Our customers are sign, garment and furniture workshops that cut whole sheets and lengths of cloth. We want to offer them a flatbed CO2 laser cutting machine, built by our own sheet-metal and welding shop.

1. Cutting field: 1300 x 2600 mm, for cloth, leather, wood and acrylic up to 30 mm thick.
2. Laser light: at least 100 W.
3. Head speed: 600 mm/s along both axes. It must return to a point within 0.1 mm.
4. The bed carries 100 kg, evenly spread. One person slides sheets on from trolleys 700 mm high, at either end. Sheets get pushed against the bed's sides, and operators lean on the front end with 400 N.
5. Offcuts are cleared from the left long side while a sheet lies on the bed, up to 20 kg at a time.
6. At the rear it connects to two 6 inch (152 mm) extraction hoses, 10 mm chiller hoses and a 6 mm air tube. Chiller, fan and air pump are separate units.
7. Size with covers shut: at most 3.9 m long, 2.2 m wide and 1.2 m high, so that staff can see across it.
8. Mass: under 900 kg. A crew rolls it into place by hand on a flat floor, then levels it.
9. Supply: 380 V, three phases and neutral, 10 A a phase; rated power 1.5 kW.
10. Surroundings: 0 to 45 °C, with smoke and cutting dust.
11. The beam must be covered from above and from the sides on its way to the head. Opening a cover by hand must stop the laser. After an emergency stop, nothing may restart by itself.
12. Volume: 150 a year. Works cost: at most 7,000 US dollars.
13. Our press brake folds 2.5 m, and our largest mill takes work 1.5 m long.

**Design reasoning**

## What the field and the floor space decide

The head must cover 1300 x 2600 mm inside 3.9 x 2.2 m. A table that travels 2600 under a fixed bridge needs about 5.2 m, so the sheet stays still and a gantry moves over it.

Load cases:
- bed: 1,000 N, spread
- gantry with tube, covers and head: about 70 kg, an estimate
- machine: about 760 kg, an estimate; on four of six castors that is 190 kg each, but an uneven floor can put half of it, 380 kg, on one

| Choice | Taken | Why the other loses |
|---|---|---|
| Laser tube | on the gantry | On the frame, the longest beam path grows from 1.86 to 4.46 m. A beam that starts 1 mrad off line is then 4.5 mm out at the head instead of 1.9 mm, in a 16 mm bore |
| Gantry drive | one motor, cross shaft, a belt each side | Driven on one side, 0.01 mm of play over the 89 mm block spacing becomes 0.19 mm at the other rail. Two motors add a motor and a driver, and can fall out of step |
| Rail seats | loose milled pads on shims | The 3.4 m side beams don't fit the 1.5 m mill |
| Motors | steppers | Servos would also do, but the cost aim decides |

## A straight path for the gantry

The frame is a weldment of box tube. Its side beams are 127 x 101.6 x 4.5 mm on legs 1560 apart. Half the gantry at mid-span sinks one by 343 × 1560³ / (48 × 210,000 × 3.29 × 10⁶) = 0.04 mm.

Each size 20 rail lies in the channel of two pads, 1425 mm long. Each pad is levelled on eight laminated shims that peel in 0.05 mm layers, then bolted down. Pleated bellows cover the rails against dust.

The gantry beam is an aluminium box, 76.2 x 63.5 x 6.35 mm. The 2 kg head at mid-span bends it 20 × 1690³ / (48 × 69,000 × 932,000) = 0.03 mm. The tube lies behind the beam, not above the head, which keeps the covers low.

## Force and speed on each axis

| | Y, gantry | X, head |
|---|---|---|
| Motor | 4.5 N·m | 1.9 N·m |
| Reduction | 20:60 teeth | 20:60 teeth |
| Travel per motor turn | 40 mm | 36 mm |
| Motor speed at 600 mm/s | 900 rpm | 1,000 rpm |
| Force at speed, a third of holding torque | 235 N | 110 N, rated at 100 N |

At 2 m/s² the gantry needs 70 × 2 = 140 N, which leaves 95 N for wipers, bellows and cable chain. The head needs only a few newtons besides drag.

The cross shaft is 15.875 mm steel. The reduction pulley sits off centre, so the right half is 240 mm longer. At rated force the two sides wind up differently by 2,250 × 240 / (80,000 × 6,235) × 19.1 = 0.02 mm. Clamp couplings let the fitter square the gantry.

Rubber buffers end both axes 20 mm outside the field. Inductive switches give home.

## Light, focus and covers

I take a 130 W tube, 80 x 1650 mm, to keep some reserve over 100 W for ageing. Its high-voltage supply rides beside it, so no 30 kV lead passes a moving chain. Two mirrors on the left turn the beam to the head, where a third sends it down.

The lens has a focal length of 63.5 mm. Its barrel slides 40 mm by hand under a thumb screw. With the nozzle 6 mm above the work, focus reaches from the blade tops to 40 mm above them.

A guard of clear acrylic, a cup 58 mm across, screws onto the nozzle and holds back stray light. It ends 3 mm above the sheet, so a 3 mm gauge under its rim sets the focus. With the head against a buffer, it passes the bed's side wall by 702 - 670 - 29 = 3 mm. The red pointer shines through the guard's roof, which shifts the dot, so the pointer is aimed with the guard on.

Two hoods on torque hinges cover the gantry. Three hinges of 3 N·m hold 9 N·m, against an estimated 6.3 N·m for the rear hood, which pulls harder. Coded switches at both ends of each hood drop the laser's contactor. Two end hatches are screwed on as fixed guards.

## A bed that loads from both ends

Twenty-seven knife-edged blades stand at a pitch of 50 mm on five racks, 700 mm above the floor. Nine ball transfers at each end stand 1.4 mm higher, and the blades' ends are 30° ramps that lead the sheet up. Nine balls of 15 kg carry 135 kg if all touch. A stiff sheet that balances on one straight row may touch only two, 100 / 2 = 50 kg each, so the balls need that rating.

A fully loaded blade sags about 0.07 mm between bearers 762.5 mm apart. The racks stand on peel shims, so the blade tops can be set to the head's travel. A post near each end of every bearer backs the bed's side walls.

The front ledge is 2.66 mm steel, because operators lean on it and it overhangs its bar by up to 150 mm.

## Offcuts and smoke

Two hoppers with 35° slopes feed two drawers that pull out 1100 mm to the left. The hoppers' lower edges lie 2 mm above the trays' walls and hold a drawn tray level. Each hopper has its own 152.4 mm duct to the rear.

## What the shop makes

At 150 a year, press tools and moulds for the large covers don't pay. Blades are different: 4,050 a year use 12 km of section, enough for an extrusion die.

| Pieces | Material | Process | What it asks of the shape |
|---|---|---|---|
| Frame tubes, posts, ducts | S235 | sawn, welded, powder coated | mostly straight cuts, stock sections |
| Rail pads | S235 flat | milled | two lengths a side |
| Covers, skins, hoppers, sills | DC01, mostly 1.52 mm | laser, brake, some welded | long fairings and sills in halves, under 2.5 m |
| Racks, front ledge | S235, 2.66 mm | laser, brake | open folds |
| Blades | 6063-T6 | extruded, sawn, anodised | one section, mitred ends |
| Gantry beam | 6061-T6 box | sawn; routed by another shop | rail seat and its holes in one set-up |
| Gantry feet, carriage, mirror blocks | 6061-T6 | milled | sawn from bar |
| Cells, barrel, nozzle | 6061-T6 | turned | round, threaded |
| Shafts, axles | C45 | sawn and keyed, or turned | stock diameter for shafts |
| Window | acrylic | laser | flat |
| Nozzle guard | clear acrylic bar | turned, polished | round, threaded |

Rails, belts, pulleys, bearings, motors, tube, optics, bellows, chains, feet, castors and all electrical units but the relay board are bought.

## Power, hoses and safe stopping

The electrics stand in a closed bay behind the front door, with a filter fan. One chain along the right side carries water, air, mains and signals to the gantry. A small one serves the head.

The emergency stop and key switch cut drives, laser and controller through a safety relay. Only the start button closes it again. The laser also needs the chiller's flow switch closed.

## Building and servicing it

1. Weld, drill and paint the frame; fit feet and castors; level it.
2. Shim the right pads, then set the left ones parallel. Fit rails, shaft and bed.
3. Build up the gantry, lay the belts, square it, and gauge the blade tops from the rim of the nozzle's guard.
4. Fit the electrics, the remaining skins and the body's covers, then the long cable chain and the bellows, and last the gantry's covers.

The endless reduction belt is changed through a 10 mm gap in the shaft, without pulling the shaft. The gantry must be squared again afterwards. The electrics door lifts off.

## Check against the brief

The machine can't be released until the tests named below are passed.

| Need | Verdict |
|---|---|
| 1 Field; 30 mm material | field met: 1300 x 2600; focus met: up to 40 mm above the blades; cutting through 30 mm to be tested |
| 2 100 W | met for a new tube: 130 × 945 / 1,050 = 117 W with the cap under 9; one that has aged by 15% falls short and must be changed |
| 3 600 mm/s | not shown: by estimate the gantry has 235 - 140 = 95 N left for drag, which has to be measured |
| 3 Return within 0.1 mm | to be tested: belts stretch, and there are no encoders |
| 4 100 kg | strength not shown: if only the shim's 40 mm of a rack's foot bends, it sees 180 × 60 / (40 × 2.66² / 6) = 229 MPa, against 235 for S235, so the real spread must be worked out; sag to be tested |
| 4 Loading, side pushes, 400 N lean | loading height met; the rest to be tested |
| 5 Offcuts from the left, 20 kg | access not met until a rake is added to the model: it pulls forward what lies on the innermost 540 mm of a drawn tray. With its two thumb screws out, a loaded tray could slide off onto someone's feet, so the screws stay in; full load to be tested |
| 6 Connections | extraction and chiller hoses met; air tube met: it has a push-in bulkhead for 6 mm tube, as the water fittings' 10 mm spigot would need a reducer |
| 7 Size | met: 3,507 of 3,900 mm over the chain loop, 1,956 of 2,200 over screw heads, 1,063 of 1,200 high |
| 8 Under 900 kg, rolled by hand | mass met by estimate at 760 kg, to be weighed; rolling to be tested. The castors are rated 500 kg: four of them take 190 kg each only if the load is even, and where the floor is a few millimetres out, one castor can carry a whole side, 760 / 2 = 380 kg, which is too much for castors of 200 kg |
| 9 1.5 kW | not shown, draw to be tested: with a guessed efficiency of 0.85 for the two smaller supplies, the unit ratings add up to 1,050 + 450 / 0.85 = 1,579 W. So the controller caps the laser supply at 945 W, which makes 945 + 450 / 0.85 = 1,474 W, but 1,508 W at an efficiency of 0.8. The measured draw sets the final cap. That leaves about 117 W of light, so less reserve for ageing |
| 10 0 to 45 °C, dust | to be tested. Near 0 °C the tube's water can freeze and crack the glass: it needs antifreeze or a heated chiller. From 20 to 45 °C the aluminium beam outgrows the steel frame by 1690 × 11 × 10⁻⁶ × 25 = 0.46 mm; the side load on the rail blocks must be worked out, or one foot made to give |
| 11 Covers and stops | met in layout: the hoods reach 923 - 835 = 88 mm below the beam; circuits to be tested |
| 12 Cost | not shown: a priced parts list has to stay under 7,000 dollars; steppers, one Y motor, stock tube and loose pads serve it |
| 13 Brake and mill | brake met: longest fold 1.89 m; mill met for the pads, 1.43 m, but missed for the 1.92 m gantry beam, which needs a router: a shop that has one machines it, and its price belongs in the works cost |

Still open before release:
- A rack's upright stands 80 mm from its bearer's middle. At full load its middle shim takes about 180 N on a 60 mm arm of 2.66 mm sheet, so the foot is the bed's softest spot. If it proves too weak or its sag spoils the focus, it needs gussets.
- A stalled stepper loses its place until it is homed, and no brake holds the gantry. Its coasting after an emergency stop has to be measured; if that can hurt someone, the Y motor needs a brake.
- All the power comes from one phase: 1,474 / 220 = 6.7 A at a power factor of 1, but over the allowed 10 A below 0.67. If the measured current is too high, the laser supply must move to another phase.
- At 45 °C, 100 W of heat in the bay would add about 13 K with a fan of 25 m³/h, which is too warm for the power supplies: such units usually give full load only up to 50 °C. The fan moves 65 m³/h, which at full flow cuts the rise to 13 × 25 / 65 = 5 K. At 45 + 5 = 50 °C nothing is left to spare, and the 100 W are a guess, so the air in the bay must be measured in a room at 45 °C, and a larger fan fitted if it gets hotter.
- The cut itself is open but for the guard round the nozzle, so people nearby need eyewear. Light that rises less than 6° from the sheet still slips out under the guard's rim; what escapes has to be measured, and the eyewear stays unless that proves harmless. A cut piece that tips up on the blades can catch the guard. The guard can also strike the bed's side wall and crack if the 2 kg head runs into a buffer at 600 mm/s: its 360 N·mm squeeze a buffer of a guessed 40 N/mm by √(2 × 360 / 40) = 4 mm, and the guard has only 3 mm. So each X buffer needs a 5 mm spacer behind it, which makes it 8 mm; the stops themselves would meet the rail's ends.

design.py (build123d, millimetres) builds the pieces and their assembly, and ends with product, the parts list, where each made piece names the folder of its shop programs. Part 1 of 6:

FILE: design.py
"""Open flatbed CO2 laser cutter with a field of 1300 x 2600: x across the bed, y from the console end to the rear, z up."""
import math
from functools import cache

from build123d import *


# Stock
SHEET, BEND = 1.52, 2  # 16 gauge cover sheet and its inside radius
OUTER_BEND = BEND + SHEET
THIN, STOUT, RACK_SHEET, THICK = 1.21, 1.9, 2.66, 3.04  # 18, 14, 12 and 11 gauge
THREE_SIXTEENTHS, QUARTER, THREE_EIGHTHS = 4.76, 6.35, 9.53  # plate
WALL, TUBE_CORNER = 3, 1.5  # of the frame's box tubes, and their outer radius in walls
LEAD_IN, DRILL_POINT = 0.5, 1 / math.tan(math.radians(118 / 2))
PITCH = {3: 0.5, 4: 0.7, 5: 0.8, 6: 1, 8: 1.25, 10: 1.5, 16: 2}  # ISO metric coarse
CLEARANCE = {3: 3.4, 4: 4.5, 5: 5.5, 6: 6.6, 8: 9, 10: 11}  # ISO 273 medium
COUNTERBORE = {4: 8, 5: 10, 6: 11, 8: 15}
COVER_PLAY = 1.5  # of a cover's holes round the screws that hold it to the welded frame
RIVET_NUTS = {4: (6.1, WALL, 8.7), 5: (7.1, WALL, 9.8), 6: (9.1, 4.5, 13.7)}  # hole, wall gripped, length as set
RIVET_SINK, RIVET_FOLD = 0.4, 1.3
CLINCH_NUTS, CLINCH_SHANK = {3: (4.2, 6.3, 1.5), 4: (5.4, 7.9, 2), 5: (6.4, 8.7, 2)}, 0.9  # hole, diameter, height
STUD_D, STUDS = 4, {"Earth stud": 10, "Box stud": 10, "Window stud": 16, "Switch stud": 30}  # self-clinching, flush with the sheet
SIDES = (-1, 1)  # left, right

# Axes, drawn at home: gantry at the rear, head at the right
X_TRAVEL, Y_TRAVEL, OVERTRAVEL = 1300, 2600, 20
FOCUS_DOWN, FOCUS_UP = 29, 11

# Outside of the bed
LENGTH, HALF_WIDTH = 3500, 975
TOP, WAIST, SKIRT = 680, 420, 143  # heights of the fairings' edges
BED_HALF = 700  # between the corner covers
KNEE_FOOT = 421  # the fairing rises from here at 45 degrees
KNEE_TOP = KNEE_FOOT + WAIST - SKIRT
KNEE_R, CHIN_R, TAIL_R = 60, 100, 50
FAIRING_SEAM = 1750  # halves welded and ground flush, as the brake is 2500 long
FAIRING_END, FAIRING_RETURN = 3430, 24
CORNER_DEPTH, CORNER_UNDER, CORNER_WALL = 152, 140, 114
LEDGE_DEPTH, LEDGE_FOOT, LEDGE_RETURN, REAR_LEDGE = 289, 578, 90, 3348
LEDGE_SHEET, LEDGE_BEND = RACK_SHEET, 3  # the front ledge bears an operator who leans or kneels on it
BALL_SHEETS = (LEDGE_SHEET, SHEET)  # under the front and the rear row of balls
BALL_PITCH, BALL_COUNT, BALL_ROWS, BALL_EARS = 156, 9, (113, 3423), 44
CAP_OUT, CAP_TOP = 916, 832
FRONT_CAP = [(CORNER_DEPTH, CAP_TOP - 1), (113, CAP_TOP - 1), (52, 768), (52, TOP)]
REAR_CAP_SIDE = 3387
REAR_CAP_SCREWS = [(x, z) for x in (756, 866) for z in (714, 795)]

# Frame
FRAME_X = HALF_WIDTH - SHEET - 47.625  # outer face, one bracket inside the fairing
FRAME_TOP, FRAME_BOTTOM = TOP - SHEET, 124
LEG_W, LEG_D, LEG_WALL, LEG_END = 63.5, 76.2, 5, 70
LEG_X, LEG_YS = FRAME_X - LEG_W / 2, (180, 1740, 3300)
FOOT_PLATE, FOOT_D, FOOT_THREAD = 15.88, 105, 16
SIDE_W, SIDE_H, SIDE_WALL, SIDE_YS = 127, 101.6, 4.5, (85, 3487)
UNDER, SIDE_IN = FRAME_TOP - SIDE_H, FRAME_X - SIDE_W
BOTTOM_H = 50.8
FLOOR = FRAME_BOTTOM + BOTTOM_H
CROSS_HALF = FRAME_X - LEG_W
BEARER_W, BEARER_H, BEARER_PITCH = 50.8, 76.2, 762.5
BEARER_YS = [244.5 + k * BEARER_PITCH for k in range(5)]
LEDGE_BAR = (50.8, 19.05)
FAIRING_BRACKET, SKIN_BRACKET, BRACKET_LENGTH = (47.625, 31.75), (22.225, 31.75), 25
FAIRING_SPOTS = [*((y, 656) for y in (280, 1010, 1730, 2530, 3315)), (170, WAIST), (1730, 436), (3315, 436), (254, 158)]
CASTOR_X, CASTOR_OFFSET, CASTOR_HOLES, CASTOR_WHEEL, CASTOR_TRAIL, CASTOR_H = 740, 165, (80, 60), 84, 30, 120
CASTOR_PLATE, CASTOR_BASE, CASTOR_TREAD = 7.94, 5, 45  # the frame's plate, the castor's own, and its wheel's width

# Skins, door and drawers
SKIN_X = FRAME_X + SKIN_BRACKET[0]
SKIN_YS, SKIN_TOP, SKIN_ROWS = (395, 3340), WAIST - 0.5, (160, 400)
SKIN_SPOTS = [*((y, SKIN_ROWS[0]) for y in (450, 1100, 1730, 2520, 3315)), (1730, SKIN_ROWS[1]), (3315, SKIN_ROWS[1])]
FRONT_SKIN_Y = LEG_YS[0] - LEG_D / 2 - SKIN_BRACKET[0] - SHEET
REAR_SKIN_Y = LEG_YS[2] + LEG_D / 2 + SKIN_BRACKET[1] + SHEET
DOOR_HALF, DOOR_ZS, DOOR_DEPTH = 696, (232, 562), 20
DOORWAY_HALF, DOORWAY_TOP = 660, 515
HOOK_DROP, DOOR_LIFT, DOOR_NOSE_ZS = 10, 12, (520, 545)  # the door hangs on a hook along its foot and a nose at each side
LATCH_X, LATCH_Z, LATCH_SIZE, LATCH_LOCK = 375, 490, (150, 44), 52
CAM_SIZE, CAM_REACH = (54, 18), 44
DRAWER_YS, DRAWER_FRONT, DRAWER_Z, PULL_SIZE = (BEARER_YS[1], BEARER_YS[3]), (547, 170, 20), 277, (120, 47)
TRAY_HALF, TRAY_H, TRAY_END, RUNNER, RUNNER_WALL = 251, 30, 690, 19.05, 1.5
TRAY_Z = FLOOR + SHEET + RUNNER
DRAWER_TRAVEL, DRAWER_STOP_PITCH = 1100, 300  # two thumb screws end the travel and stay in; a rake clears the tray's inner end
TUNNEL_HALF, TUNNEL_TOP, TUNNEL_END = 254.5, 385, SKIN_X - 1  # the skins close its ends
HOPPER_HALF, HOPPER_X, HOPPER_ANGLE = BEARER_PITCH - BEARER_W / 2, BED_HALF + 2, 35  # steep enough for offcuts to slide
THROAT_HALF, THROAT_Z, THROAT_RETURN, CREST_LIP = 235, TRAY_Z + TRAY_H + 2, 40, 28
CREST_Z = THROAT_Z + (HOPPER_HALF - THROAT_HALF) * math.tan(math.radians(HOPPER_ANGLE))
PORT_X, PORT_Z, PORT_D, PORT_WALL, PORT_END = 260, 280, 152.4, 1.5, 3440
EXHAUST_RISE, EXHAUST_LENGTHS, PORT_PLAY = 5, {"Front duct": 1950, "Rear duct": 590}, 0.4  # a duct for each hopper; they rise clear of the rear tray
PANEL_XS, PANEL_ZS = (528, 845), (182, 382)
PANEL_Y = REAR_SKIN_Y + SHEET
FITTING_SPOTS = [(x, z) for x in (811, 767) for z in (287, 247, 207)]
INLET_SPOT, BREAKER_SPOT, BREAKER_SIZE, NAME_SPOT, NAME_SIZE, NAME_T = (790, 338), (608, 327), (72, 55), (611, 232), (147, 76), 0.76
MAINS_BOX_XS, MAINS_BOX_ZS, MAINS_BOX_DEPTH, MAINS_BOX_FOOT, MAINS_GLAND = (570, 814), (302, 367), 110, 20, 16  # covers the backs of inlet and breaker

# Bed
BLADE_COUNT, BLADE_PITCH, BLADE_T, BLADE_H, BLADE_TOP, BLADE_YS = 27, 50, 5, 33, 700, (294, 3294)
BLADE_MITRE = 60  # both ends are ramps that lead a sheet up from the ball transfers
BLADE_SECTION = [(-BLADE_T / 2, 0), (BLADE_T / 2, 0), (BLADE_T / 2, BLADE_H - 7), (0.5, BLADE_H), (-0.5, BLADE_H), (-BLADE_T / 2, BLADE_H - 7)]
RACK_HALF, RACK_TOP, RACK_AHEAD, RACK_FOOT = 672, 686, 80, 20
RACK_SHIM_D, RACK_SHIM_T, RACK_SCREW_PITCH = 40, 3, 625  # the racks are levelled to the head's travel on peel shims
RACK_Z = UNDER + RACK_SHIM_T
GUARD_HALF, GUARD_FOOT, GUARD_LIP, GUARD_DROP = 677, 3315, 3300, 20
SILL_TOP, SILL_START = 736, 186
INNER_SILL = [(678, UNDER), (703.5, UNDER), (703.5, 710), (726, SILL_TOP - SHEET), (742, SILL_TOP - SHEET)]
OUTER_SILL = [(898, FRAME_TOP), (CAP_OUT, FRAME_TOP), (CAP_OUT, 708), (890, SILL_TOP), (874, SILL_TOP)]
INNER_SILL_LENGTH, OUTER_SILL_LENGTH = BEARER_YS[2] - SILL_START, 1600
SILL_POST_H = 130  # a post of the skin brackets' tube on each bearer backs the inner sill
BELLOWS_X, BELLOWS_W, BELLOWS_H = 806, 172, 87
FRONT_PLEAT, FRONT_FOLDS, REAR_PLEAT, REAR_FOLDS = 18, 111, 25, 76  # at full stretch a fold opens to three quarters of its cloth
GUIDE_FOLDS, GUIDE_T, GUIDE_HALF, GUIDE_DROP, GUIDE_ARCH = 8, 1, 61, 8, (52, 45)  # every eighth stiffener reaches down between the sills, and arches over the stops
BELLOWS_PLATE_HALF, BELLOWS_PLATE_ZS, BELLOWS_SCREW_XS, BELLOWS_SCREW_Z = 84, (739, 821), (765, 815), 777

# Console
CONSOLE_XS = (BED_HALF, 965)
CONSOLE_X = sum(CONSOLE_XS) / 2
CONSOLE_FACE = [(190, 874), (190, 960), (112, 960), (5, 845), (5, 718)]
NECK_YS, NECK_TOP = (52, 112), 800
KEYPAD_SIZE, KEYPAD_HOLE = (170, 115), (152, 97)
BUTTON_Y, BUTTON_PITCH, BUTTON_D = 152, 58, 22
USB_SPOTS = [(28, 766), (70, 766)]
CAP_SCREW_Y, CAP_SCREW_XS, CONSOLE_SCREW_XS, CONSOLE_HOLE = 70, (790, 885), (815, 885), (745, 74, 46, 20)
CONSOLE_LUG, CONSOLE_BAR_YS, TRIM_WALL, TRIM_LIP = 38.1, (59, 108), 1, 2

# Y axis
# No machine takes the welded frame, so the rails lie on milled pads that are levelled on peel shims and bolted down
RAIL_X, PAD_W, PAD_H, PAD_SEAT, PAD_SEAT_W, PAD_SINK, SHIM_D, SHIM_T = 845, 38.1, 14, 12, 20.2, 6.5, 30, 3
Y_RAIL_Z, Y_RAIL_LENGTH, Y_RAIL_HOLES, RAIL_PITCH = FRAME_TOP + SHIM_T + PAD_SEAT, 2850, 48, 60
PAD_LENGTH, PAD_SCREW_YS = Y_RAIL_LENGTH / 2, [(1 + 3 * k) * RAIL_PITCH for k in range(8)]
RAIL_20 = dict(w=20, h=17.5, waist=14.6, hole=6, head=9.5, sink=8.5, top=30, gap=4.6, wide=44, long=77.5, steel=50.5, holes=(36, 32), thread=5, deep=6)
RAIL_15 = dict(w=15, h=15, waist=11, hole=4.5, head=7.5, sink=5.3, top=28, gap=4.3, wide=34, long=61.4, steel=39.4, holes=(26, 26), thread=4, deep=5)
FOOT_XS, FOOT_YS, FOOT_Z, FOOT_BASE = (744.5, 871.5), (3145, 3312), Y_RAIL_Z + RAIL_20["top"], 20
FOOT_SLOT = (3226, 3302)
BLOCK_YS = (3184, 3273)
Y_MID = (sum(FOOT_YS) - Y_TRAVEL) / 2
Y_BUFFER, X_BUFFER = dict(d=40, long=30, thread=8, stud=23), dict(d=20, long=25, thread=6, stud=18)
Y_STOP_X, Y_STOP_SIZE, Y_STOP_W, Y_BUFFER_Z = 830, (63.5, 88.9, 9.525), 44.45, FOOT_Z + 21.5  # the whole buffer meets the foot, above the blocks
Y_STOP = (FOOT_YS[1] - FOOT_YS[0] + Y_TRAVEL) / 2 + OVERTRAVEL + Y_BUFFER["long"]
PILLOW_H, PILLOW_BOLTS, PILLOW_FOOT, PILLOW_XS = 30.2, 95, (127, 38, 14), (65, 716)  # UCP202-10
SHAFT_D, SHAFT_Y, SHAFT_Z, CENTRE_HALF, SHAFT_END = 15.875, 3420, UNDER + PILLOW_H, 170, 785
SHAFT_GAP = 10  # with the left coupling slid aside, the reduction belt passes between the shafts
SHAFT_KEY = dict(w=4.76, long=19.05, seat=2.75, hub=2.15)  # ANSI B17.1, 3/16 inch square, for bores of 5/8 inch
MOTOR_KEY = dict(w=5, long=20, seat=3, hub=2.3)  # DIN 6885 A
KEY_PLAY, KEY_SHIFT, MOTOR_KEY_SHIFT = 0.1, 12, 4  # each key lies toward its pulley's hub
STUB_W, STUB_H, STUB_WALL, STUB_YS = 50.8, 38.1, QUARTER, (BEARER_YS[4] + BEARER_W / 2, 3486)  # angle
HTD5 = dict(pitch=5, back=1.17, land=0.57, tooth=1.94, groove=3.2)
HTD3 = dict(pitch=3, back=0.8, land=0.38, tooth=1.15, groove=2)
SMALL_TEETH, LARGE_TEETH, Y_TEETH, X_TEETH = 20, 60, 24, 36
Y_PULLEY_R, X_PULLEY_R = Y_TEETH * HTD5["pitch"] / math.tau, X_TEETH * HTD3["pitch"] / math.tau
Y_CENTRES, X_CENTRES = 120.8, 87.9  # for belts of 450 and 300
Y_BELT_X, Y_BELT_W, Y_IDLER_Y, REDUCTION_X = 768, 25, 480, -120
CENTRE_KEY, HALF_KEY = REDUCTION_X - KEY_SHIFT, Y_BELT_X - KEY_SHIFT - CENTRE_HALF - SHAFT_GAP
Y_BELT_BACK = SHAFT_Z + Y_PULLEY_R + HTD5["back"]
HANGER_SIZE, HANGER_Y, HANGER_SCREWS, Y_CLAMP_SCREWS = (47.625, 60.325), 3245, 26, (35, 44)
NEMA_34 = dict(side=86, long=80, bolts=69.6, hole=6.5, flange=9, pilot=73, boss=2, shaft=14, out=37)
NEMA_23 = dict(side=56.4, long=76, bolts=47.14, hole=5.1, flange=5, pilot=38.1, boss=1.6, shaft=8, out=21)
Y_MOTOR_X, Y_MOTOR_Z, Y_PLATE_BOLTS = -PILLOW_XS[0] - STUB_W / 2, SHAFT_Z - Y_CENTRES, 60
SLIDE_SIZE, SLIDE_SCREWS, SLIDE_SLOT, SLIDE_RECESS = (100, 31.75, 12), 56, 15, (13, 6)
AXLE_D, AXLE_BORE, AXLE_COLLAR, AXLE_SHOULDER, AXLE_FLANGE, IDLER_L = 10, 6.2, 2, 13, 18, 34
BEARING_D, BEARING_W, SPACER_D, SPACER_BORE = 22, 6, 12.7, 10.2  # 6900
BEARING_SEAT = BEARING_D - 0.02  # N7: the outer rings turn, and are pressed in
LUG_SIZE, LUG_GAP = (31.75, 19, 6.35), 12
SENSOR_LEG, SENSOR_WALL, SENSOR_W, SENSOR_OUT, SENSOR_L = 31.75, 3, 23, 20, 62
SENSOR_GAP, SENSOR_PAST = 1, 8  # the switches see aluminium at 1.6; each lies just outside the field
CHAIN_X, CHAIN_W, CHAIN_H, CHAIN_R, CHAIN_YS, CHAIN_LOOP = 946.5, 48, 25, 54, (1880, 3316), 3440
CHAIN_TOP_Z = TOP + SHEET + 2 * CHAIN_R
TROUGH_HALF, TROUGH_H, TROUGH_YS, CHAIN_HOLE, CABLE_HOLE_R = 27.5, 18, (1750, 3440), (1835, 72, 38), 6

# Gantry and X axis
BEAM_HALF, BEAM_YS, BEAM_ZS, BEAM_WALL, BEAM_CORNER = 960, (3146, 3222.2), (790, 853.5), QUARTER, 1
BEAM_SCREWS = [(x, y) for x in (785, 845) for y in (3162, 3206)]
BEAM_DOWEL, DOWEL_D, DOWEL_SLOT = (815, 3184), 6, (9, 6.05)  # one pin a foot, about which it lines up with its rail; the left pin stands in a slot
BEAM_PORT_XS, BEAM_PORT_Z, BEAM_PORT_D = (-670, 404, 457), 808, 20  # three open holes in the beam's back
X_RAIL_Y, X_RAIL_LENGTH, X_RAIL_HOLES, SEAT_W, SEAT_DEPTH = 3160, 1480, 25, 15.2, 0.5
X_RAIL_Z = BEAM_ZS[1] - SEAT_DEPTH
HEAD_X, HEAD_Y = X_TRAVEL / 2, X_RAIL_Y - 60
CARRIAGE_HALF, CARRIAGE_T, CARRIAGE_Z, CARRIAGE_FRONT, RIB_T, RIB_H = 50, 12, X_RAIL_Z + RAIL_15["top"], 29, 10, 20
X_STOP = HEAD_X + CARRIAGE_HALF + OVERTRAVEL + X_BUFFER["long"]
X_BUFFER_H, STOP_LEG, STOP_WALL, STOP_W = 29, 38.1, QUARTER, 31.75
X_PULLEY_X, X_BELT_Y, X_BELT_W = 785, 3206, 15
X_PULLEY_Z = BEAM_ZS[1] + SLIDE_SIZE[2] + AXLE_COLLAR
X_BELT_Z, X_BELT_BACK = X_PULLEY_Z + 10, X_BELT_Y - X_PULLEY_R - HTD3["back"]
X_CLAMP_SCREWS = (50, 23)
DECK_XS, DECK_YS, DECK_CORNER, DECK_TOP = (865, 971), (3075, 3395), 45, BEAM_ZS[1] + THREE_EIGHTHS
DECK_SCREWS, DECK_HOLE = [(x, y) for x in (905, 950) for y in (3160, 3208)], (3298, 86, 32)
X_MOTOR_X, STANDOFF_L = X_PULLEY_X + X_CENTRES, 45
STANDOFF_SPOTS = [(x, X_BELT_Y + s * 39) for x in (880, 932) for s in SIDES]
X_CHAIN_Y, X_CHAIN_W, X_CHAIN_H, X_CHAIN_R, X_CHAIN_START = 3210, 19, 14, 28, -10
X_CHAIN_LOOP, X_CHAIN_SCREWS, AIR_HOLE = 698, (5, 14), (-38, 30, 12)
X_TROUGH_XS, X_TROUGH_POSTS, X_TROUGH_LIFT, X_TROUGH_HALF, X_TROUGH_H = (-32, 734), (-22, 726), 50, 13.5, 14  # guides the chain, above the belt
X_CHAIN_Z = BEAM_ZS[1] + X_TROUGH_LIFT + SHEET
TUBE_TRAY_HALF, TUBE_TRAY_REAR = 885, 3397
TUBE_Y, TUBE_D, TUBE_XS, TUBE_BRACKET_XS = 3350, 80, (-865, 785), (-500, 420)
LASER_SUPPLY, LASER_SUPPLY_SPOT = (280, 76, 150), (-250, 3268)
JUNCTION, JUNCTION_SPOT, HOOD_JUNCTION_SPOT, TRAY_HOLE, GLAND_THREAD = (60, 26, 26), (600, 3245), (560, 3290), (700, 3245), 12

# Optics
MIRROR_BLOCK, MIRROR_BLOCK_W, MIRROR_BORE, MIRROR_BOLT = (-30, 20.8), 54, 16, -18
BEAM_LINE = CARRIAGE_Z + CARRIAGE_T - MIRROR_BLOCK[0]
MIRROR_X, MIRROR_D, MIRROR_T = -910, 25, 3
CELL_D, CELL_T, CELL_LIP, CELL_GAP, CELL_THREAD, CELL_CIRCLE, CELL_APERTURE = 54, 11, 1.5, 3, 27, 21, 22
RING_T, RING_BORE, RING_SLOT, SEAT_LAND, OPTIC_PLAY = 5, 19, (2, 1.2), 1, 0.2
SPRING_D, SPRING_WIRE, SPRING_L, ADJUSTER_NUT = 5, 0.7, 10, (9, 3)
POST_SIZE, POST_BACK = (28.575, 57.15), 5  # it stands that far behind the beam's corner
POST_DOWEL_D, POST_DOWEL_L, POST_DOWEL_BACK, POST_DOWEL_PITCH = 5, 45, 11.5, 45  # two pins clock deck, post and block
POST_H = BEAM_LINE - MIRROR_BLOCK_W / 2 - DECK_TOP
SLEEVE_D, SLEEVE_L, SLEEVE_FLANGE, SLEEVE_SCREWS, THUMB_DOWN = 34, 70, (54, 6), 44, 61
BARREL_D, BARREL_PLAY, BARREL_BORE, BARREL_L, BARREL_THREAD = 26, 0.06, 16, 94, 22
FOCAL, NOZZLE_GAP, NOZZLE_Z, NOZZLE_L, NOZZLE_SPIGOT, NOZZLE_BORE = 63.5, 6, 735, 39, 8, 2.5
NOZZLE_CONE, NOZZLE_CHAMBER, NOZZLE_THROAT = (6, 18), (12, 16), (6, 3.5)  # a diameter and a height each; they clear the focused beam
NOZZLE_RELIEF = 2
SHIELD_D, SHIELD_WALL, SHIELD_ROOF, SHIELD_GAP, SHIELD_THREAD, SHIELD_SEAT = 58, 2.5, 6, 3, 24, 25  # a clear cup on the nozzle; it passes between the inner sills
LENS_D, LENS_T, SPACER_T = 20, 2, 1
BARREL_Z, LENS_Z = NOZZLE_Z + NOZZLE_L, NOZZLE_Z - NOZZLE_GAP + FOCAL
FOCUS_SLOT_W, FOCUS_SLOT_L, FOCUS_SLOT_DEPTH, AIR_PORT = 4.9, FOCUS_DOWN + FOCUS_UP + 4, 1.5, 31
FOCUS_SLOT_Z = CARRIAGE_Z - THUMB_DOWN - BARREL_Z + (FOCUS_DOWN - FOCUS_UP) / 2
POINTER_RING, POINTER_D, POINTER_TILT, POINTER_ALONG = (38, 12), 12, 40, (45, 80)  # it rides on the barrel and aims past the cone at the focus

# Gantry covers
HOOD_HALF, HOOD_YS, HOOD_ZS, COVER_X, COVER_R = 790, (3043, 3402), (835, 1047), 974, 80
REAR_CHAMFER, FRONT_CHAMFER, BAND_FOOT, WINDOW_T = 55, 12, 982, 5
WINDOW_LAP, TAPE_W, TAPE_T, WINDOW_HOLE = 40, 25, 1.2, 8  # the window is clamped behind the front hood on foam tape, with room to grow
WINDOW_STUDS, WINDOW_STUD_PITCH, WINDOW_STUD_Z = 7, 250, BAND_FOOT + WINDOW_LAP / 2
COVER_LIP_YS, COVER_LIP_Z, COVER_LIP_X = (BEAM_YS[0] - THICK, 3314), 785, 900
LIP_SCREW_XS, LIP_SCREW_Z, ROOF_SCREW_YS = (920, 948), 812, (3090, 3310)
HATCH_ZS, HATCH_END, HATCH_START = (856, 996), 3355, 850
HATCH_LAP, HATCH_EAR, HATCH_SCREW_ZS = 8, 18, (876, 976)  # what the wall keeps under the hatch, and round its screws
HINGE_YS, HINGE_XS = (3141, 3253), (-640, 0, 640)
SPINE_Y = sum(HINGE_YS) / 2
HOOD_SHEETS, HINGE_PLATE_W = (SHEET, THIN), 19.05  # front and rear hood, and the tapped plates under the hinges
VENT_COUNT, VENT_PITCH, VENT_SIZE, VENT_Z = 20, 63, 40, 913
COVER_POST, COVER_POST_SPOT, COVER_POST_SCREWS = (38.1, 25.4), (815, 3160), 20  # two posts on the beam carry the housing
REST_W, REST_T, REST_YS, REST_SCREWS, REST_SINK = 88.9, 9.525, (3070, 3340), 68, 6.3
REST_Z = HOOD_ZS[1] - SHEET - REST_T
SWITCH_SIZE, SWITCH_SPACER, SWITCH_GAP, SWITCH_HOLES = (26, 36, 13), TAPE_T + WINDOW_T, 4, (19, 22)  # at both ends of each hood's free edge
FRONT_SWITCH_Z, REAR_SWITCH_X = 860, 660
BOND_X, BOND_YS, SPINE_BOND_X, ROOF_BOND_X = -700, (3100, 3294), 740, 880  # earth studs under the hoods, the spine and the end covers

# Torque hinge, as sold
HINGE_L, HINGE_W, HINGE_T, HINGE_K, HINGE_PIN = 60, 60, 7, 16, 8  # length, width open flat, leaf, barrel, pin
HINGE_HAND, HINGE_SPLIT, HINGE_PX, HINGE_PY, HINGE_HOLE, HINGE_SINK, HINGE_EDGE = 1, 37.2, 36, 36, 6.4, 12.8, 0.6  # left hand, fixed barrel, screws across and along
HOOD_OPEN = 180 + 2 * math.degrees(math.atan((HINGE_K / 2 - HINGE_T) / (HINGE_W / 2 - HINGE_EDGE)))  # sold for 180; the leaves meet just past that

# Electrics: x of the middle, width, height and depth of each unit on the tray's wall
BAY_HALF, BAY_FRONT, BAY_WALL, BAY_ROOF, BAY_Z, DUCT_ZS = 670, FRONT_SKIN_Y + SHEET + 0.5, 330, 495, 335, (200, 468)
BAY_TOP = LATCH_Z + CAM_REACH + 2  # just above the locked cams, so that the door can't be lifted off its hooks
UNITS = {"Terminal strip": (575, 44, 150, 42), "Mains filter": (490, 60, 130, 45), "Contactor": (415, 45, 80, 85), "Laser contactor": (362, 45, 80, 85), "Motor supply": (260, 115, 190, 50),
         "Control supply": (115, 98, 130, 38), "Y driver": (-5, 52, 150, 97), "X driver": (-105, 34, 118, 75), "Stop relay": (-150, 22.5, 99, 115), "Hood relay": (-175, 22.5, 99, 115),
         "Controller": (-275, 130, 180, 35)}
BAY_SLOT, BAY_SLOT_SPOTS, BAY_GLAND_SPOT = (46, 13), [(300, DUCT_ZS[1]), (175, DUCT_ZS[1]), (300, DUCT_ZS[0])], (308, 365)
FAN_Y, FAN_SIZE, FAN_HOLE, BAY_VENT, BAY_VENT_COUNT, BAY_VENT_PITCH = 215, 150, 125, (100, 5), 13, 12
HANGER_XS, HANGER_FOOT, HANGER_WINDOWS = (707, 860), 406, ((418, 450), (464.5, 490))
FRAME_EARTH_X, TRAY_EARTH_X, PANEL_EARTH_X = 720, -450, 715
BOARD_X, BOARD_SIZE, BOARD_HOLES, BOARD_T, BOARD_STANDOFF, BOARD_PLUGS = -480, (120, 80), (110, 70), 1.6, 10, (-20, 5, 30)

X, Y, Z, ORIGIN = Vector(1, 0, 0), Vector(0, 1, 0), Vector(0, 0, 1), Vector(0, 0, 0)
CUT, UPWARD = Mode.SUBTRACT, (Align.CENTER, Align.CENTER, Align.MIN)


# Features


def on(at, way, across=None):
    """A place whose z points the given way, and whose x points across."""
    return Plane(origin=at, x_dir=across, z_dir=way).location


def about(half, middle=0):
    return middle - half, middle + half


def grid(pitches, middle=(0, 0)):
    return [(middle[0] + i * pitches[0] / 2, middle[1] + j * pitches[1] / 2) for i in SIDES for j in SIDES]


def row(count, pitch, middle=0):
    return [middle + (k - (count - 1) / 2) * pitch for k in range(count)]


def block(xs, ys, zs, mode=Mode.ADD):
    with Locations((sum(xs) / 2, sum(ys) / 2, sum(zs) / 2)):
        Box(*(abs(b - a) for a, b in (xs, ys, zs)), mode=mode)


def rod(d, start, way, length, mode=Mode.ADD):
    with Locations(on(start, way)):
        Cylinder(d / 2, length, align=UPWARD, mode=mode)


def outline(points):
    """A face through corners (u, v) or (u, v, radius)."""
    spots, corners, edges = [Vector(*p[:2]) for p in points], [], []
    for k, (spot, point) in enumerate(zip(spots, points)):
        back, ahead = (spots[k - 1] - spot).normalized(), (spots[(k + 1) % len(spots)] - spot).normalized()
        radius, half = point[2] if len(point) > 2 else 0, math.radians(back.get_angle(ahead)) / 2
        leg = radius / math.tan(half)
        corners.append((spot + back * leg, spot + (back + ahead).normalized() * (radius / math.sin(half) - radius) if radius else None, spot + ahead * leg))
    for (start, crown, end), following in zip(corners, corners[1:] + corners[:1]):
        if crown is not None:
            edges.append(Edge.make_three_point_arc(start, crown, end))
        if (following[0] - end).length > 1e-6:
            edges.append(Edge.make_line(end, following[0]))
    return Face(Wire(edges))


def oblong(us, vs, r=0):
    return outline([(us[0], vs[0], r), (us[1], vs[0], r), (us[1], vs[1], r), (us[0], vs[1], r)])


def folded(points, t=SHEET, r=BEND):
    """The section of a folded sheet, whose metal lies left of the line; a third number is that bend's inside radius."""
    spots = [Vector(*p[:2]) for p in points]
    lefts = [Z.cross(b - a).normalized() for a, b in zip(spots, spots[1:])]
    near, far = [], []
    for k, spot in enumerate(spots):
        before, after = lefts[max(k - 1, 0)], lefts[min(k, len(lefts) - 1)]
        turn, inside = before.cross(after).Z, points[k][2] if len(points[k]) > 2 else r
        radii = (0, 0) if abs(turn) < 1e-9 else (inside + t, inside) if turn > 0 else (inside, inside + t)
        other = spot + (before + after) * (t / (1 + before.dot(after)))
        near.append((spot.X, spot.Y, radii[0]))
        far.append((other.X, other.Y, radii[1]))
    return outline(near + far[::-1])


def pull(faces, axis, span, mode=Mode.ADD):
    """Extrudes a section, or a list of them, along x (drawn in y, z), y (in x, z) or z (in x, y)."""
    plane, way = {"x": (Plane.YZ.offset(span[0]), X), "y": (Plane.XZ.offset(-span[0]), Y), "z": (Plane.XY.offset(span[0]), Z)}[axis]
    extrude(Sketch(faces if isinstance(faces, list) else [faces]).moved(plane.location), amount=abs(span[1] - span[0]), dir=way * math.copysign(1, span[1] - span[0]), mode=mode)


def flange(start, end, out, way, height, t=SHEET):
    """A square flange on the edge from start to end of a panel's outer face: the bend goes out, and the flange stands the given way."""
    run = Vector(end) - Vector(start)
    section = folded([(0, 0), (BEND + t, 0), (BEND + t, height)], t)
    extrude(section.moved(on(start, out.cross(way), out)), amount=run.length, dir=run.normalized())


def turned(points, mode=Mode.ADD):
    """Revolves a profile of (radius, z) about z."""
    revolve(outline(points).moved(Plane.XZ.location), Axis.Z, mode=mode)


def box_tube(w, h, wall, axis, span):
    pull(oblong(about(w / 2), about(h / 2), TUBE_CORNER * wall), axis, span)
    pull(oblong(about(w / 2 - wall), about(h / 2 - wall), (TUBE_CORNER - 1) * wall), axis, span, CUT)


def angle_section(w, h, wall):
    return outline([(0, 0), (w, 0), (w, wall), (wall, wall), (wall, h), (0, h)])


def hexagon(flats):
    return outline([(flats / math.sqrt(3) * math.cos(k * math.pi / 3), flats / math.sqrt(3) * math.sin(k * math.pi / 3)) for k in range(6)])


def slot(u, v, length, width, upright=False):
    halves = (width / 2, length / 2) if upright else (length / 2, width / 2)
    return oblong(about(halves[0], u), about(halves[1], v), width / 2)


def screw_seats(part, piece, screw):
    """Where the screws of one name pass a piece, in the piece's own coordinates."""
    box, length, found = part.bounding_box(), SCREWS[screw][2], {}
    for seat in (home.inverse() * at for home in AT[piece] for at in AT[screw]):
        head, tip = seat.position, (seat * Pos(0, 0, -length)).position
        if all(min(a, b) < high + 0.1 and max(a, b) > low - 0.1 for a, b, low, high in zip(head, tip, box.min, box.max)):
            found[tuple(round(c, 2) + 0 for c in head)] = seat
    return list(found.values())


def hole_tool(side):
    return Solid.revolve(outline(side).moved(Plane.XZ.location), 360, Axis.Z)


def screw_holes(builder, piece, clear=(), wide=(), tap=(), blind=(), sunk=()):
    """Clearance holes, wide ones, threads that go through, blind threads and counterbored holes for the screws named."""
    for screw in (*clear, *wide, *tap, *blind, *sunk):
        _, d, length = SCREWS[screw]
        core, deep = (d - PITCH[d]) / 2, length + 2 * PITCH[d]
        if screw in blind:  # the drill goes two pitches deeper than the tap, and ends in its point
            floor = deep + 2 * PITCH[d]
            side = [(d / 2, 0), (d / 2, -deep), (core, -deep), (core, -floor), (0, -floor - core * DRILL_POINT)]
        elif screw in tap:
            side = [(d / 2, 0), (d / 2, -length - 4), (0, -length - 4)]
        else:
            r = (d + COVER_PLAY if screw in wide else CLEARANCE[d]) / 2
            side = [(r, 0), (r, -length), (0, -length)]
        head = [(0, 80), (COUNTERBORE[d] / 2, 80), (COUNTERBORE[d] / 2, 0)] if screw in sunk else [(0, 0)]
        with Locations(*screw_seats(builder.part, piece, screw)):
            add(hole_tool(head + side), mode=CUT)


def stud_holes(builder, piece, *studs, d=STUD_D):
    """Holes for the studs that a piece holds, or that pass it."""
    box = builder.part.bounding_box()
    for stud in studs:
        for seat in (AT[piece][0].inverse() * at for at in AT[stud]):
            if all(min(a, b) < high and max(a, b) > low for a, b, low, high in zip(seat.position, (seat * Pos(0, 0, STUDS[stud])).position, box.min, box.max)):
                rod(d, seat.position, seat.z_axis.direction, STUDS[stud], CUT)


def dowel_hole(d, deep, beyond=2):
    """Drilled 0.2 under size and that far beyond the reamer, and reamed H7."""
    core, floor = d / 2 - 0.1, deep + beyond
    return hole_tool([(0, 0), (d / 2, 0), (d / 2, -deep), (core, -deep), *[(core, -floor)] * (beyond > 0), (0, -floor - core * DRILL_POINT)])


def nut_holes(builder, piece):
    """Holes for the rivet nuts or self-clinching nuts that a piece holds."""
    box, found = builder.part.bounding_box(), {}
    for nut, k in CAPTIVE[piece]:
        for seat in (home.inverse() * AT[nut][k - 1] for home in AT[piece]):
            if all(low - 0.1 < c < high + 0.1 for c, low, high in zip(seat.position, box.min, box.max)):
                found.setdefault(nut, {})[tuple(round(c, 2) + 0 for c in seat.position)] = seat
    for nut, seats in found.items():
        kind, d = CAPTIVE_NUTS[nut]
        r = (RIVET_NUTS if kind == RIVET else CLINCH_NUTS)[d][0] / 2
        mouth = [(r + RIVET_SINK, 0), (r, -RIVET_SINK)] if kind == RIVET else [(r, 0)]
        with Locations(*seats.values()):
            add(hole_tool([(0, 0), *mouth, (r, -SIDE_WALL), (0, -SIDE_WALL)]), mode=CUT)


# Where each copy lies

AT, SCREWS, CAPTIVE, CAPTIVE_NUTS = {}, {}, {}, {}


def screws(name, standard, d, length, places):
    SCREWS[name], AT[name] = (standard, d, length), places


def captive(kind, piece, screw, depth, *picks):
    """Gives a thin wall a nut for each screw of a name, that far under the screw's head."""
    d = SCREWS[screw][1]
    nut = f"{kind} M{d}"
    CAPTIVE_NUTS[nut] = kind, d
    for k in picks or range(1, len(AT[screw]) + 1):
        AT.setdefault(nut, []).append(AT[screw][k - 1] * on((0, 0, -depth), Z if kind == RIVET else -Z))
        CAPTIVE.setdefault(piece, []).append((nut, len(AT[nut])))


def handed(side):
    """Turns a piece of the right side round for the left side."""
    return Rot(0, 0, 90 - 90 * side)


def shifted(name, *by):
    return [at * Pos(*by) for at in AT[name]]


CAP, HEX, BUTTON, SUNK, GRUB, STUDDED = "ISO4762", "ISO4017", "ISO7380", "DIN 7991", "ISO4026", "with a stud"
RIVET, CLINCH = "Rivet nut", "Clinch nut"
DATUM = [Location()]  # covers are drawn about the middle of the machine's front edge, on the floor

# Frame
AT["Leg"] = [Pos(s * LEG_X, y, LEG_END + FOOT_PLATE) for s in SIDES for y in LEG_YS]
AT["Foot plate"] = shifted("Leg", 0, 0, -FOOT_PLATE)
AT["Bottom side beam"] = [Pos(s * LEG_X, (a + b) / 2, FRAME_BOTTOM + BOTTOM_H / 2) for s in SIDES for a, b in zip(LEG_YS, LEG_YS[1:])]
AT["Bottom cross beam"] = [Pos(0, y, FRAME_BOTTOM + BOTTOM_H / 2) for y in LEG_YS]
AT["Bearer"] = [Pos(0, y, UNDER - BEARER_H / 2) for y in BEARER_YS]
AT["Left side beam"], AT["Right side beam"] = ([Pos(s * (FRAME_X - SIDE_W / 2), 0, FRAME_TOP - SIDE_H / 2)] for s in SIDES)
AT["Ledge bar"] = [Pos(0, y, TOP - t - LEDGE_BAR[1] / 2) for y, t in zip(BALL_ROWS, BALL_SHEETS)]
AT["Bearing stub"] = [on((s * x - STUB_W / 2, SHAFT_Y, UNDER), -Z, X) for s in SIDES for x in PILLOW_XS]
AT["Tension lug"] = [on((s * SIDE_IN, Y_IDLER_Y - SLIDE_SIZE[0] / 2 - LUG_GAP, SHAFT_Z), -Y, Z * s) for s in SIDES]
CASTOR_CORNERS = [(s, y, way) for s in SIDES for y, way in zip(LEG_YS, (1, 1, -1))]
AT["Castor plate"] = [on((s * CROSS_HALF, y + way * LEG_D / 2, FRAME_BOTTOM + CASTOR_PLATE / 2), Z * -s * way, X * -s) for s, y, way in CASTOR_CORNERS]
AT["Fairing bracket"] = [Pos(s * (FRAME_X + FAIRING_BRACKET[0] / 2), y, z) * handed(s) for s in SIDES for y, z in FAIRING_SPOTS]
FRONT_SKIN_SPOTS = [(s * LEG_X, z) for s in SIDES for z in (250, 520)]
REAR_SKIN_SPOTS = [*((x, SKIN_ROWS[0]) for x in row(5, LEG_X / 2)), *((s * LEG_X, SKIN_ROWS[1]) for s in SIDES)]
AT["Skin bracket"] = [*(Pos(s * (FRAME_X + SKIN_BRACKET[0] / 2), y, z) * handed(s) for s in SIDES for y, z in SKIN_SPOTS),
                      *(Pos(x, FRONT_SKIN_Y + SHEET + SKIN_BRACKET[0] / 2, z) * Rot(0, 0, -90) for x, z in FRONT_SKIN_SPOTS),
                      *(Pos(x, REAR_SKIN_Y - SHEET - SKIN_BRACKET[1] / 2, z) for x, z in REAR_SKIN_SPOTS)]
AT["Drawer tunnel"] = [Pos(0, y, 0) for y in DRAWER_YS]
AT["Drawer runner"] = [Pos(0, y + s * (TRAY_HALF - 50), TRAY_Z - RUNNER / 2) for y in DRAWER_YS for s in SIDES]
AT["Hopper side"] = [Pos(0, y, 0) * handed(s) for y in DRAWER_YS for s in SIDES]
SLOPES = ("Hopper slope", "Second hopper slope", "Third hopper slope", "Fourth hopper slope")
for name, at in zip(SLOPES, AT["Hopper side"]):
    AT[name] = [at]
AT["Front duct"], AT["Rear duct"] = ([Pos(s * PORT_X, REAR_SKIN_Y - SHEET - 1, PORT_Z) * Rot(-EXHAUST_RISE, 0, 0)] for s in SIDES)
AT["Outer sill"] = [Pos(0, SILL_START + (k + 0.5) * OUTER_SILL_LENGTH, 0) * handed(s) for s in SIDES for k in (0, 1)]
AT["Sill post"] = [Pos(s * (INNER_SILL[1][0] + SKIN_BRACKET[0] / 2), y, UNDER) for s in SIDES for y in BEARER_YS]
AT["Bellows bracket"] = [Pos(s * (INNER_SILL[1][0] + CAP_OUT) / 2, SILL_START, FRAME_TOP) for s in SIDES]
AT["Rear bracket"] = [Pos(0, SIDE_YS[1] + THREE_SIXTEENTHS / 2, 0) * handed(s) for s in SIDES]
AT["Drive guard"] = DATUM
AT["Console lug"] = [on((FRAME_X - SIDE_W / 2, SIDE_YS[0], FRAME_TOP), -Z, -Y)]
AT["Cable hanger"] = [Pos(0, y, 0) for y in BEARER_YS[1:4]]
AT["Foot base"] = AT["Foot stud"] = [Pos(s * LEG_X, y, 0) for s in SIDES for y in LEG_YS]
AT["Foot lock nut"] = shifted("Foot stud", 0, 0, LEG_END - 8)
AT["Castor"] = AT["Castor wheel"] = [Pos(s * CASTOR_X, y + way * CASTOR_OFFSET, FRAME_BOTTOM) for s, y, way in CASTOR_CORNERS]
screws("Castor bolt", HEX, 8, 12, [at * on((x, y, -CASTOR_BASE), -Z) for at in AT["Castor"] for x, y in grid(CASTOR_HOLES)])

# Y axis
AT["Rail pad"] = [Pos(s * RAIL_X, Y_MID, FRAME_TOP + SHIM_T) * handed(way) for s in SIDES for way in SIDES]
AT["Pad shim"] = [at * Pos(0, y, -SHIM_T) for at in AT["Rail pad"] for y in PAD_SCREW_YS]
screws("Pad screw", CAP, 6, 16, shifted("Pad shim", 0, 0, SHIM_T + PAD_SEAT - PAD_SINK))
AT["Y rail"] = [on((s * RAIL_X, Y_MID, Y_RAIL_Z), Z, Y) for s in SIDES]
AT["Y block"] = [on((s * RAIL_X, y, Y_RAIL_Z), Z, Y) for s in SIDES for y in BLOCK_YS]
screws("Y rail screw", CAP, 5, 16, [at * Pos(u, 0, RAIL_20["h"] - RAIL_20["sink"]) for at in AT["Y rail"] for u in row(Y_RAIL_HOLES, RAIL_PITCH)])
AT["Y stop"] = [on((s * Y_STOP_X, Y_MID + way * Y_STOP, FRAME_TOP), Z, Y * way) for s in SIDES for way in SIDES]
AT["X stop"] = [on((s * X_STOP, X_RAIL_Y + 3, X_RAIL_Z + SEAT_DEPTH), Z, X * s) for s in SIDES]
for axis, size, high in (("Y", Y_BUFFER, Y_BUFFER_Z - FRAME_TOP), ("X", X_BUFFER, X_BUFFER_H)):
    screws(f"{axis} buffer", STUDDED, size["thread"], size["stud"], [at * on((0, 0, high), -X) for at in AT[f"{axis} stop"]])
screws("Y stop screw", CAP, 8, 16, [at * Pos(28, s * 11, Y_STOP_SIZE[2]) for at in AT["Y stop"] for s in SIDES])
screws("X stop screw", CAP, 5, 16, [at * Pos(25, s * 8, STOP_WALL) for at in AT["X stop"] for s in SIDES])
AT["Pillow block"] = AT["Pillow block ring"] = [on((s * x, SHAFT_Y, SHAFT_Z), X * way, Y * way) for s in SIDES for x, way in zip(PILLOW_XS, (s, -s))]
AT["Pillow washer"] = [Pos(s * x, y, UNDER + PILLOW_FOOT[2]) for s in SIDES for x in PILLOW_XS for y in about(PILLOW_BOLTS / 2, SHAFT_Y)]
screws("Pillow bolt", CAP, 10, 35, shifted("Pillow washer", 0, 0, 2))
AT["Pillow nut"] = [at * on((0, 0, -PILLOW_FOOT[2] - STUB_WALL), -Z) for at in AT["Pillow washer"]]
AT["Centre shaft"] = [on((0, SHAFT_Y, SHAFT_Z), X, Z)]
AT["Half shaft"] = [on((s * (CENTRE_HALF + SHAFT_GAP), SHAFT_Y, SHAFT_Z), X * s, Z) for s in SIDES]
AT["Coupling"] = shifted("Half shaft", 0, 0, -SHAFT_GAP / 2)
AT["Y drive pulley"] = [on((s * Y_BELT_X, SHAFT_Y, SHAFT_Z), X * s, Z) for s in SIDES]
AT["Y large pulley"] = [on((REDUCTION_X, SHAFT_Y, SHAFT_Z), X, Z)]
AT["Y motor"] = AT["Y motor shaft"] = AT["Y motor plate"] = [on((Y_MOTOR_X, SHAFT_Y, Y_MOTOR_Z), -X, Z)]
AT["Y motor pulley"] = [on((REDUCTION_X, SHAFT_Y, Y_MOTOR_Z), -X, Z)]
AT["Shaft key"] = [at * Pos(SHAFT_D / 2 - SHAFT_KEY["seat"], 0, -KEY_SHIFT) for at in AT["Y drive pulley"] + AT["Y large pulley"]]
AT["Motor key"] = shifted("Y motor pulley", NEMA_34["shaft"] / 2 - MOTOR_KEY["seat"], 0, -MOTOR_KEY_SHIFT)
screws("Ring set screw", GRUB, 6, 6, [at * on((0, SHAFT_D / 2 + 6, 14.5), Y) for at in AT["Pillow block"]])
screws("Pulley set screw", GRUB, 5, 5, [at * on((0, -SHAFT_D / 2 - 5, z), -Y) for at, z in zip(AT["Y drive pulley"] + AT["Y large pulley"], (-19.5, -19.5, -14.5))])
screws("Y motor set screw", GRUB, 5, 5, [at * on((0, NEMA_34["shaft"] / 2 + 5, -14.5), Y) for at in AT["Y motor pulley"]])
screws("Y motor screw", CAP, 6, 16, [AT["Y motor"][0] * on((u, v, -NEMA_34["flange"]), -Z) for u, v in grid([NEMA_34["bolts"]] * 2)])
AT["Plate washer"] = [on((x, y, UNDER - STUB_H / 2), way) for x, way in ((Y_MOTOR_X + STUB_WALL, X), (Y_MOTOR_X - QUARTER, -X)) for y in about(Y_PLATE_BOLTS / 2, SHAFT_Y)]
screws("Plate bolt", CAP, 8, 25, shifted("Plate washer", 0, 0, 1.6)[:2])
AT["Plate nut"] = shifted("Plate washer", 0, 0, 1.6)[2:]
AT["Y reduction belt"] = [on((REDUCTION_X, SHAFT_Y, SHAFT_Z), X, -Z)]
AT["Y belt"] = [on((s * Y_BELT_X, SHAFT_Y, SHAFT_Z), X, -Y) for s in SIDES]
AT["Idler slide"] = [*(on((s * SIDE_IN, Y_IDLER_Y, SHAFT_Z), X * -s, -Y) for s in SIDES), *(on((s * X_PULLEY_X, X_BELT_Y, BEAM_ZS[1]), Z, X * s) for s in SIDES)]
AT["Slide washer"] = [at * Pos(u, 0, SLIDE_SIZE[2] - SLIDE_RECESS[1]) for at in AT["Idler slide"] for u in about(SLIDE_SCREWS / 2)]
screws("Y slide screw", CAP, 6, 20, shifted("Slide washer", 0, 0, 1.6)[:4])
screws("X slide screw", CAP, 6, 16, shifted("Slide washer", 0, 0, 1.6)[4:])
screws("Jack screw", CAP, 6, 30, [at * on((SLIDE_SIZE[0] / 2 + LUG_GAP + LUG_SIZE[2], 0, SLIDE_SIZE[2] / 2), X) for at in AT["Idler slide"][:2]])
AT["Axle"] = shifted("Idler slide", 0, 0, SLIDE_SIZE[2])
IDLERS = shifted("Axle", 0, 0, AXLE_COLLAR)
AT["Y idler"], AT["X idler"], AT["X double pulley"] = IDLERS[:2], IDLERS[2:3], IDLERS[3:]
AT["Bearing outer ring"] = AT["Bearing inner ring"] = [at * Pos(0, 0, z) for at in IDLERS for z in (0, IDLER_L - BEARING_W)]
AT["Bearing spacer"] = [at * Pos(0, 0, BEARING_W) for at in IDLERS]
AT["Axle washer"] = [at * Pos(0, 0, IDLER_L) for at in IDLERS]
screws("Axle screw", CAP, 6, 45, shifted("Axle washer", 0, 0, 1.6))
AT["Sensor bracket"] = [on((SIDE_IN, FOOT_YS[1] + SENSOR_PAST, FOOT_Z - 45), Z, -X), on((HEAD_X + CARRIAGE_HALF + SENSOR_PAST, BEAM_YS[0], CARRIAGE_Z - 45), Z, -Y)]
screws("Sensor bracket screw", CAP, 4, 10, [at * on((SENSOR_WALL, s * 7, -22), X) for at in AT["Sensor bracket"] for s in SIDES])
AT["Home switch"] = shifted("Sensor bracket", SENSOR_OUT, 0, 45 - SENSOR_GAP)
AT["Switch nut"] = [at * on((SENSOR_OUT, 0, z), way, Y) for at in AT["Sensor bracket"] for z, way in ((0, Z), (-SENSOR_WALL, -Z))]

# Gantry
AT["Left gantry foot"], AT["Right gantry foot"] = ([Pos(s * RAIL_X, sum(FOOT_YS) / 2, FOOT_Z)] for s in SIDES)
screws("Y block screw", CAP, 5, 16, [at * Pos(u, v, RAIL_20["top"] + 11) for at in AT["Y block"] for u, v in grid(RAIL_20["holes"])])
AT["Belt hanger"] = [Pos(s * Y_BELT_X, HANGER_Y, Y_BELT_BACK) for s in SIDES]
screws("Hanger screw", CAP, 6, 30, [Pos(s * Y_BELT_X, y, FOOT_Z + FOOT_BASE) for s in SIDES for y in about(HANGER_SCREWS / 2, HANGER_Y)])
AT["Y belt clamp"] = [at * on(ORIGIN, -Z, Y) for at in AT["Belt hanger"]]
screws("Y clamp screw", CAP, 5, 20, [at * Pos(v, u, 8) for at in AT["Y belt clamp"] for u, v in grid(Y_CLAMP_SCREWS)])
AT["Bellows plate"] = [Pos(s * BELLOWS_X, y + way * SHEET / 2, 0) * handed(s) for s in SIDES for y, way in zip(FOOT_YS, SIDES)]
for end, y, way in zip(("Front", "Rear"), FOOT_YS, SIDES):
    screws(f"{end} plate screw", BUTTON, 4, 10, [on((s * x, y + way * SHEET, BELLOWS_SCREW_Z), Y * way) for s in SIDES for x in BELLOWS_SCREW_XS])
AT["Gantry beam"] = [Pos(0, sum(BEAM_YS) / 2, sum(BEAM_ZS) / 2)]
AT["Beam dowel"] = [Pos(s * BEAM_DOWEL[0], BEAM_DOWEL[1], BEAM_ZS[0] - 10) for s in SIDES]
screws("Beam screw", CAP, 8, 20, [Pos(s * x, y, BEAM_ZS[0] + BEAM_WALL) for s in SIDES for x, y in BEAM_SCREWS])
AT["Cover post"] = [Pos(s * COVER_POST_SPOT[0], COVER_POST_SPOT[1], BEAM_ZS[1]) for s in SIDES]
screws("Cover post screw", CAP, 6, 20, [at * on((u, 0, -BEAM_WALL), -Z) for at in AT["Cover post"] for u in about(COVER_POST_SCREWS / 2)])
AT["X rail"] = [Pos(0, X_RAIL_Y, X_RAIL_Z)]

screws("X rail screw", CAP, 4, 16, [Pos(x, X_RAIL_Y, X_RAIL_Z + RAIL_15["h"] - RAIL_15["sink"]) for x in row(X_RAIL_HOLES, RAIL_PITCH)])
AT["Left deck"] = AT["Right deck"] = [Pos(0, 0, BEAM_ZS[1])]
screws("Deck screw", CAP, 6, 16, [Pos(s * x, y, DECK_TOP) for s in SIDES for x, y in DECK_SCREWS])
AT["Tube tray"] = [Pos(0, BEAM_YS[1], BEAM_ZS[1])]
screws("Tube tray screw", BUTTON, 5, 10, [on((x, BEAM_YS[1] + STOUT, 831), Y) for x in row(5, 320)])
screws("Tray end screw", BUTTON, 5, 12, [on((s * (DECK_XS[0] + 10), y, BEAM_ZS[1] - STOUT), -Z) for s in SIDES for y in (3275, 3375)])
screws("Motor standoff", STUDDED, 5, 8, [Pos(x, y, DECK_TOP) for x, y in STANDOFF_SPOTS])
AT["X motor plate"] = AT["X motor"] = AT["X motor shaft"] = [on((X_MOTOR_X, X_BELT_Y, DECK_TOP + STANDOFF_L + QUARTER), -Z, X)]
screws("Motor plate screw", CAP, 5, 16, shifted("Motor standoff", 0, 0, STANDOFF_L + QUARTER))
screws("X motor screw", CAP, 4, 12, [AT["X motor"][0] * on((u, v, -NEMA_23["flange"]), -Z) for u, v in grid([NEMA_23["bolts"]] * 2)])
X_REDUCTION_Z = X_PULLEY_Z + IDLER_L - 7
AT["X motor pulley"] = [on((X_MOTOR_X, X_BELT_Y, X_REDUCTION_Z), -Z, X)]
screws("X motor set screw", GRUB, 3, 4, [AT["X motor pulley"][0] * on((7.5, 0, -10), X)])
AT["X reduction belt"] = [Pos(X_PULLEY_X, X_BELT_Y, X_REDUCTION_Z)]
AT["X belt"] = [Pos(-X_PULLEY_X, X_BELT_Y, X_BELT_Z)]
AT["Tube bracket"] = AT["Tube strap"] = [Pos(x, TUBE_Y, BEAM_ZS[1]) for x in TUBE_BRACKET_XS]
screws("Tube bracket screw", CAP, 4, 10, [at * Pos(u, v, 6) for at in AT["Tube bracket"] for u, v in grid((56, 50))])
AT["Laser tube"] = AT["Tube electrodes"] = AT["Anode sleeve"] = [on((TUBE_XS[0], TUBE_Y, BEAM_LINE), X, Z)]
AT["Laser supply"] = [Pos(*LASER_SUPPLY_SPOT, BEAM_ZS[1])]
screws("Laser supply screw", BUTTON, 4, 8, [Pos(x, y, BEAM_ZS[1] + 2) for x, y in grid((LASER_SUPPLY[0] + 20, 50), LASER_SUPPLY_SPOT)])
AT["Junction block"] = [Pos(*spot, BEAM_ZS[1]) for spot in (JUNCTION_SPOT, HOOD_JUNCTION_SPOT)]
screws("Junction screw", BUTTON, 4, 8, [at * Pos(u, 0, 2) for at in AT["Junction block"] for u in about(JUNCTION[0] / 2 + 7)])
AT["Cable gland"], AT["Gland nut"] = [on((*TRAY_HOLE, BEAM_ZS[1] - STOUT), -Z)], [Pos(*TRAY_HOLE, BEAM_ZS[1])]
AT["Chain bracket"] = [Pos(CHAIN_X, BEAM_YS[1], CHAIN_TOP_Z)]
screws("Chain bracket screw", BUTTON, 5, 10, [on((CHAIN_X - 6, BEAM_YS[1] + THICK, z), Y) for z in (812, 834)])

# Head and optics: a mirror's own x is the way the beam comes, and its -z the way it leaves
AT["X block"] = [Pos(HEAD_X, X_RAIL_Y, X_RAIL_Z)]
AT["Carriage"] = [Pos(HEAD_X, HEAD_Y, CARRIAGE_Z)]
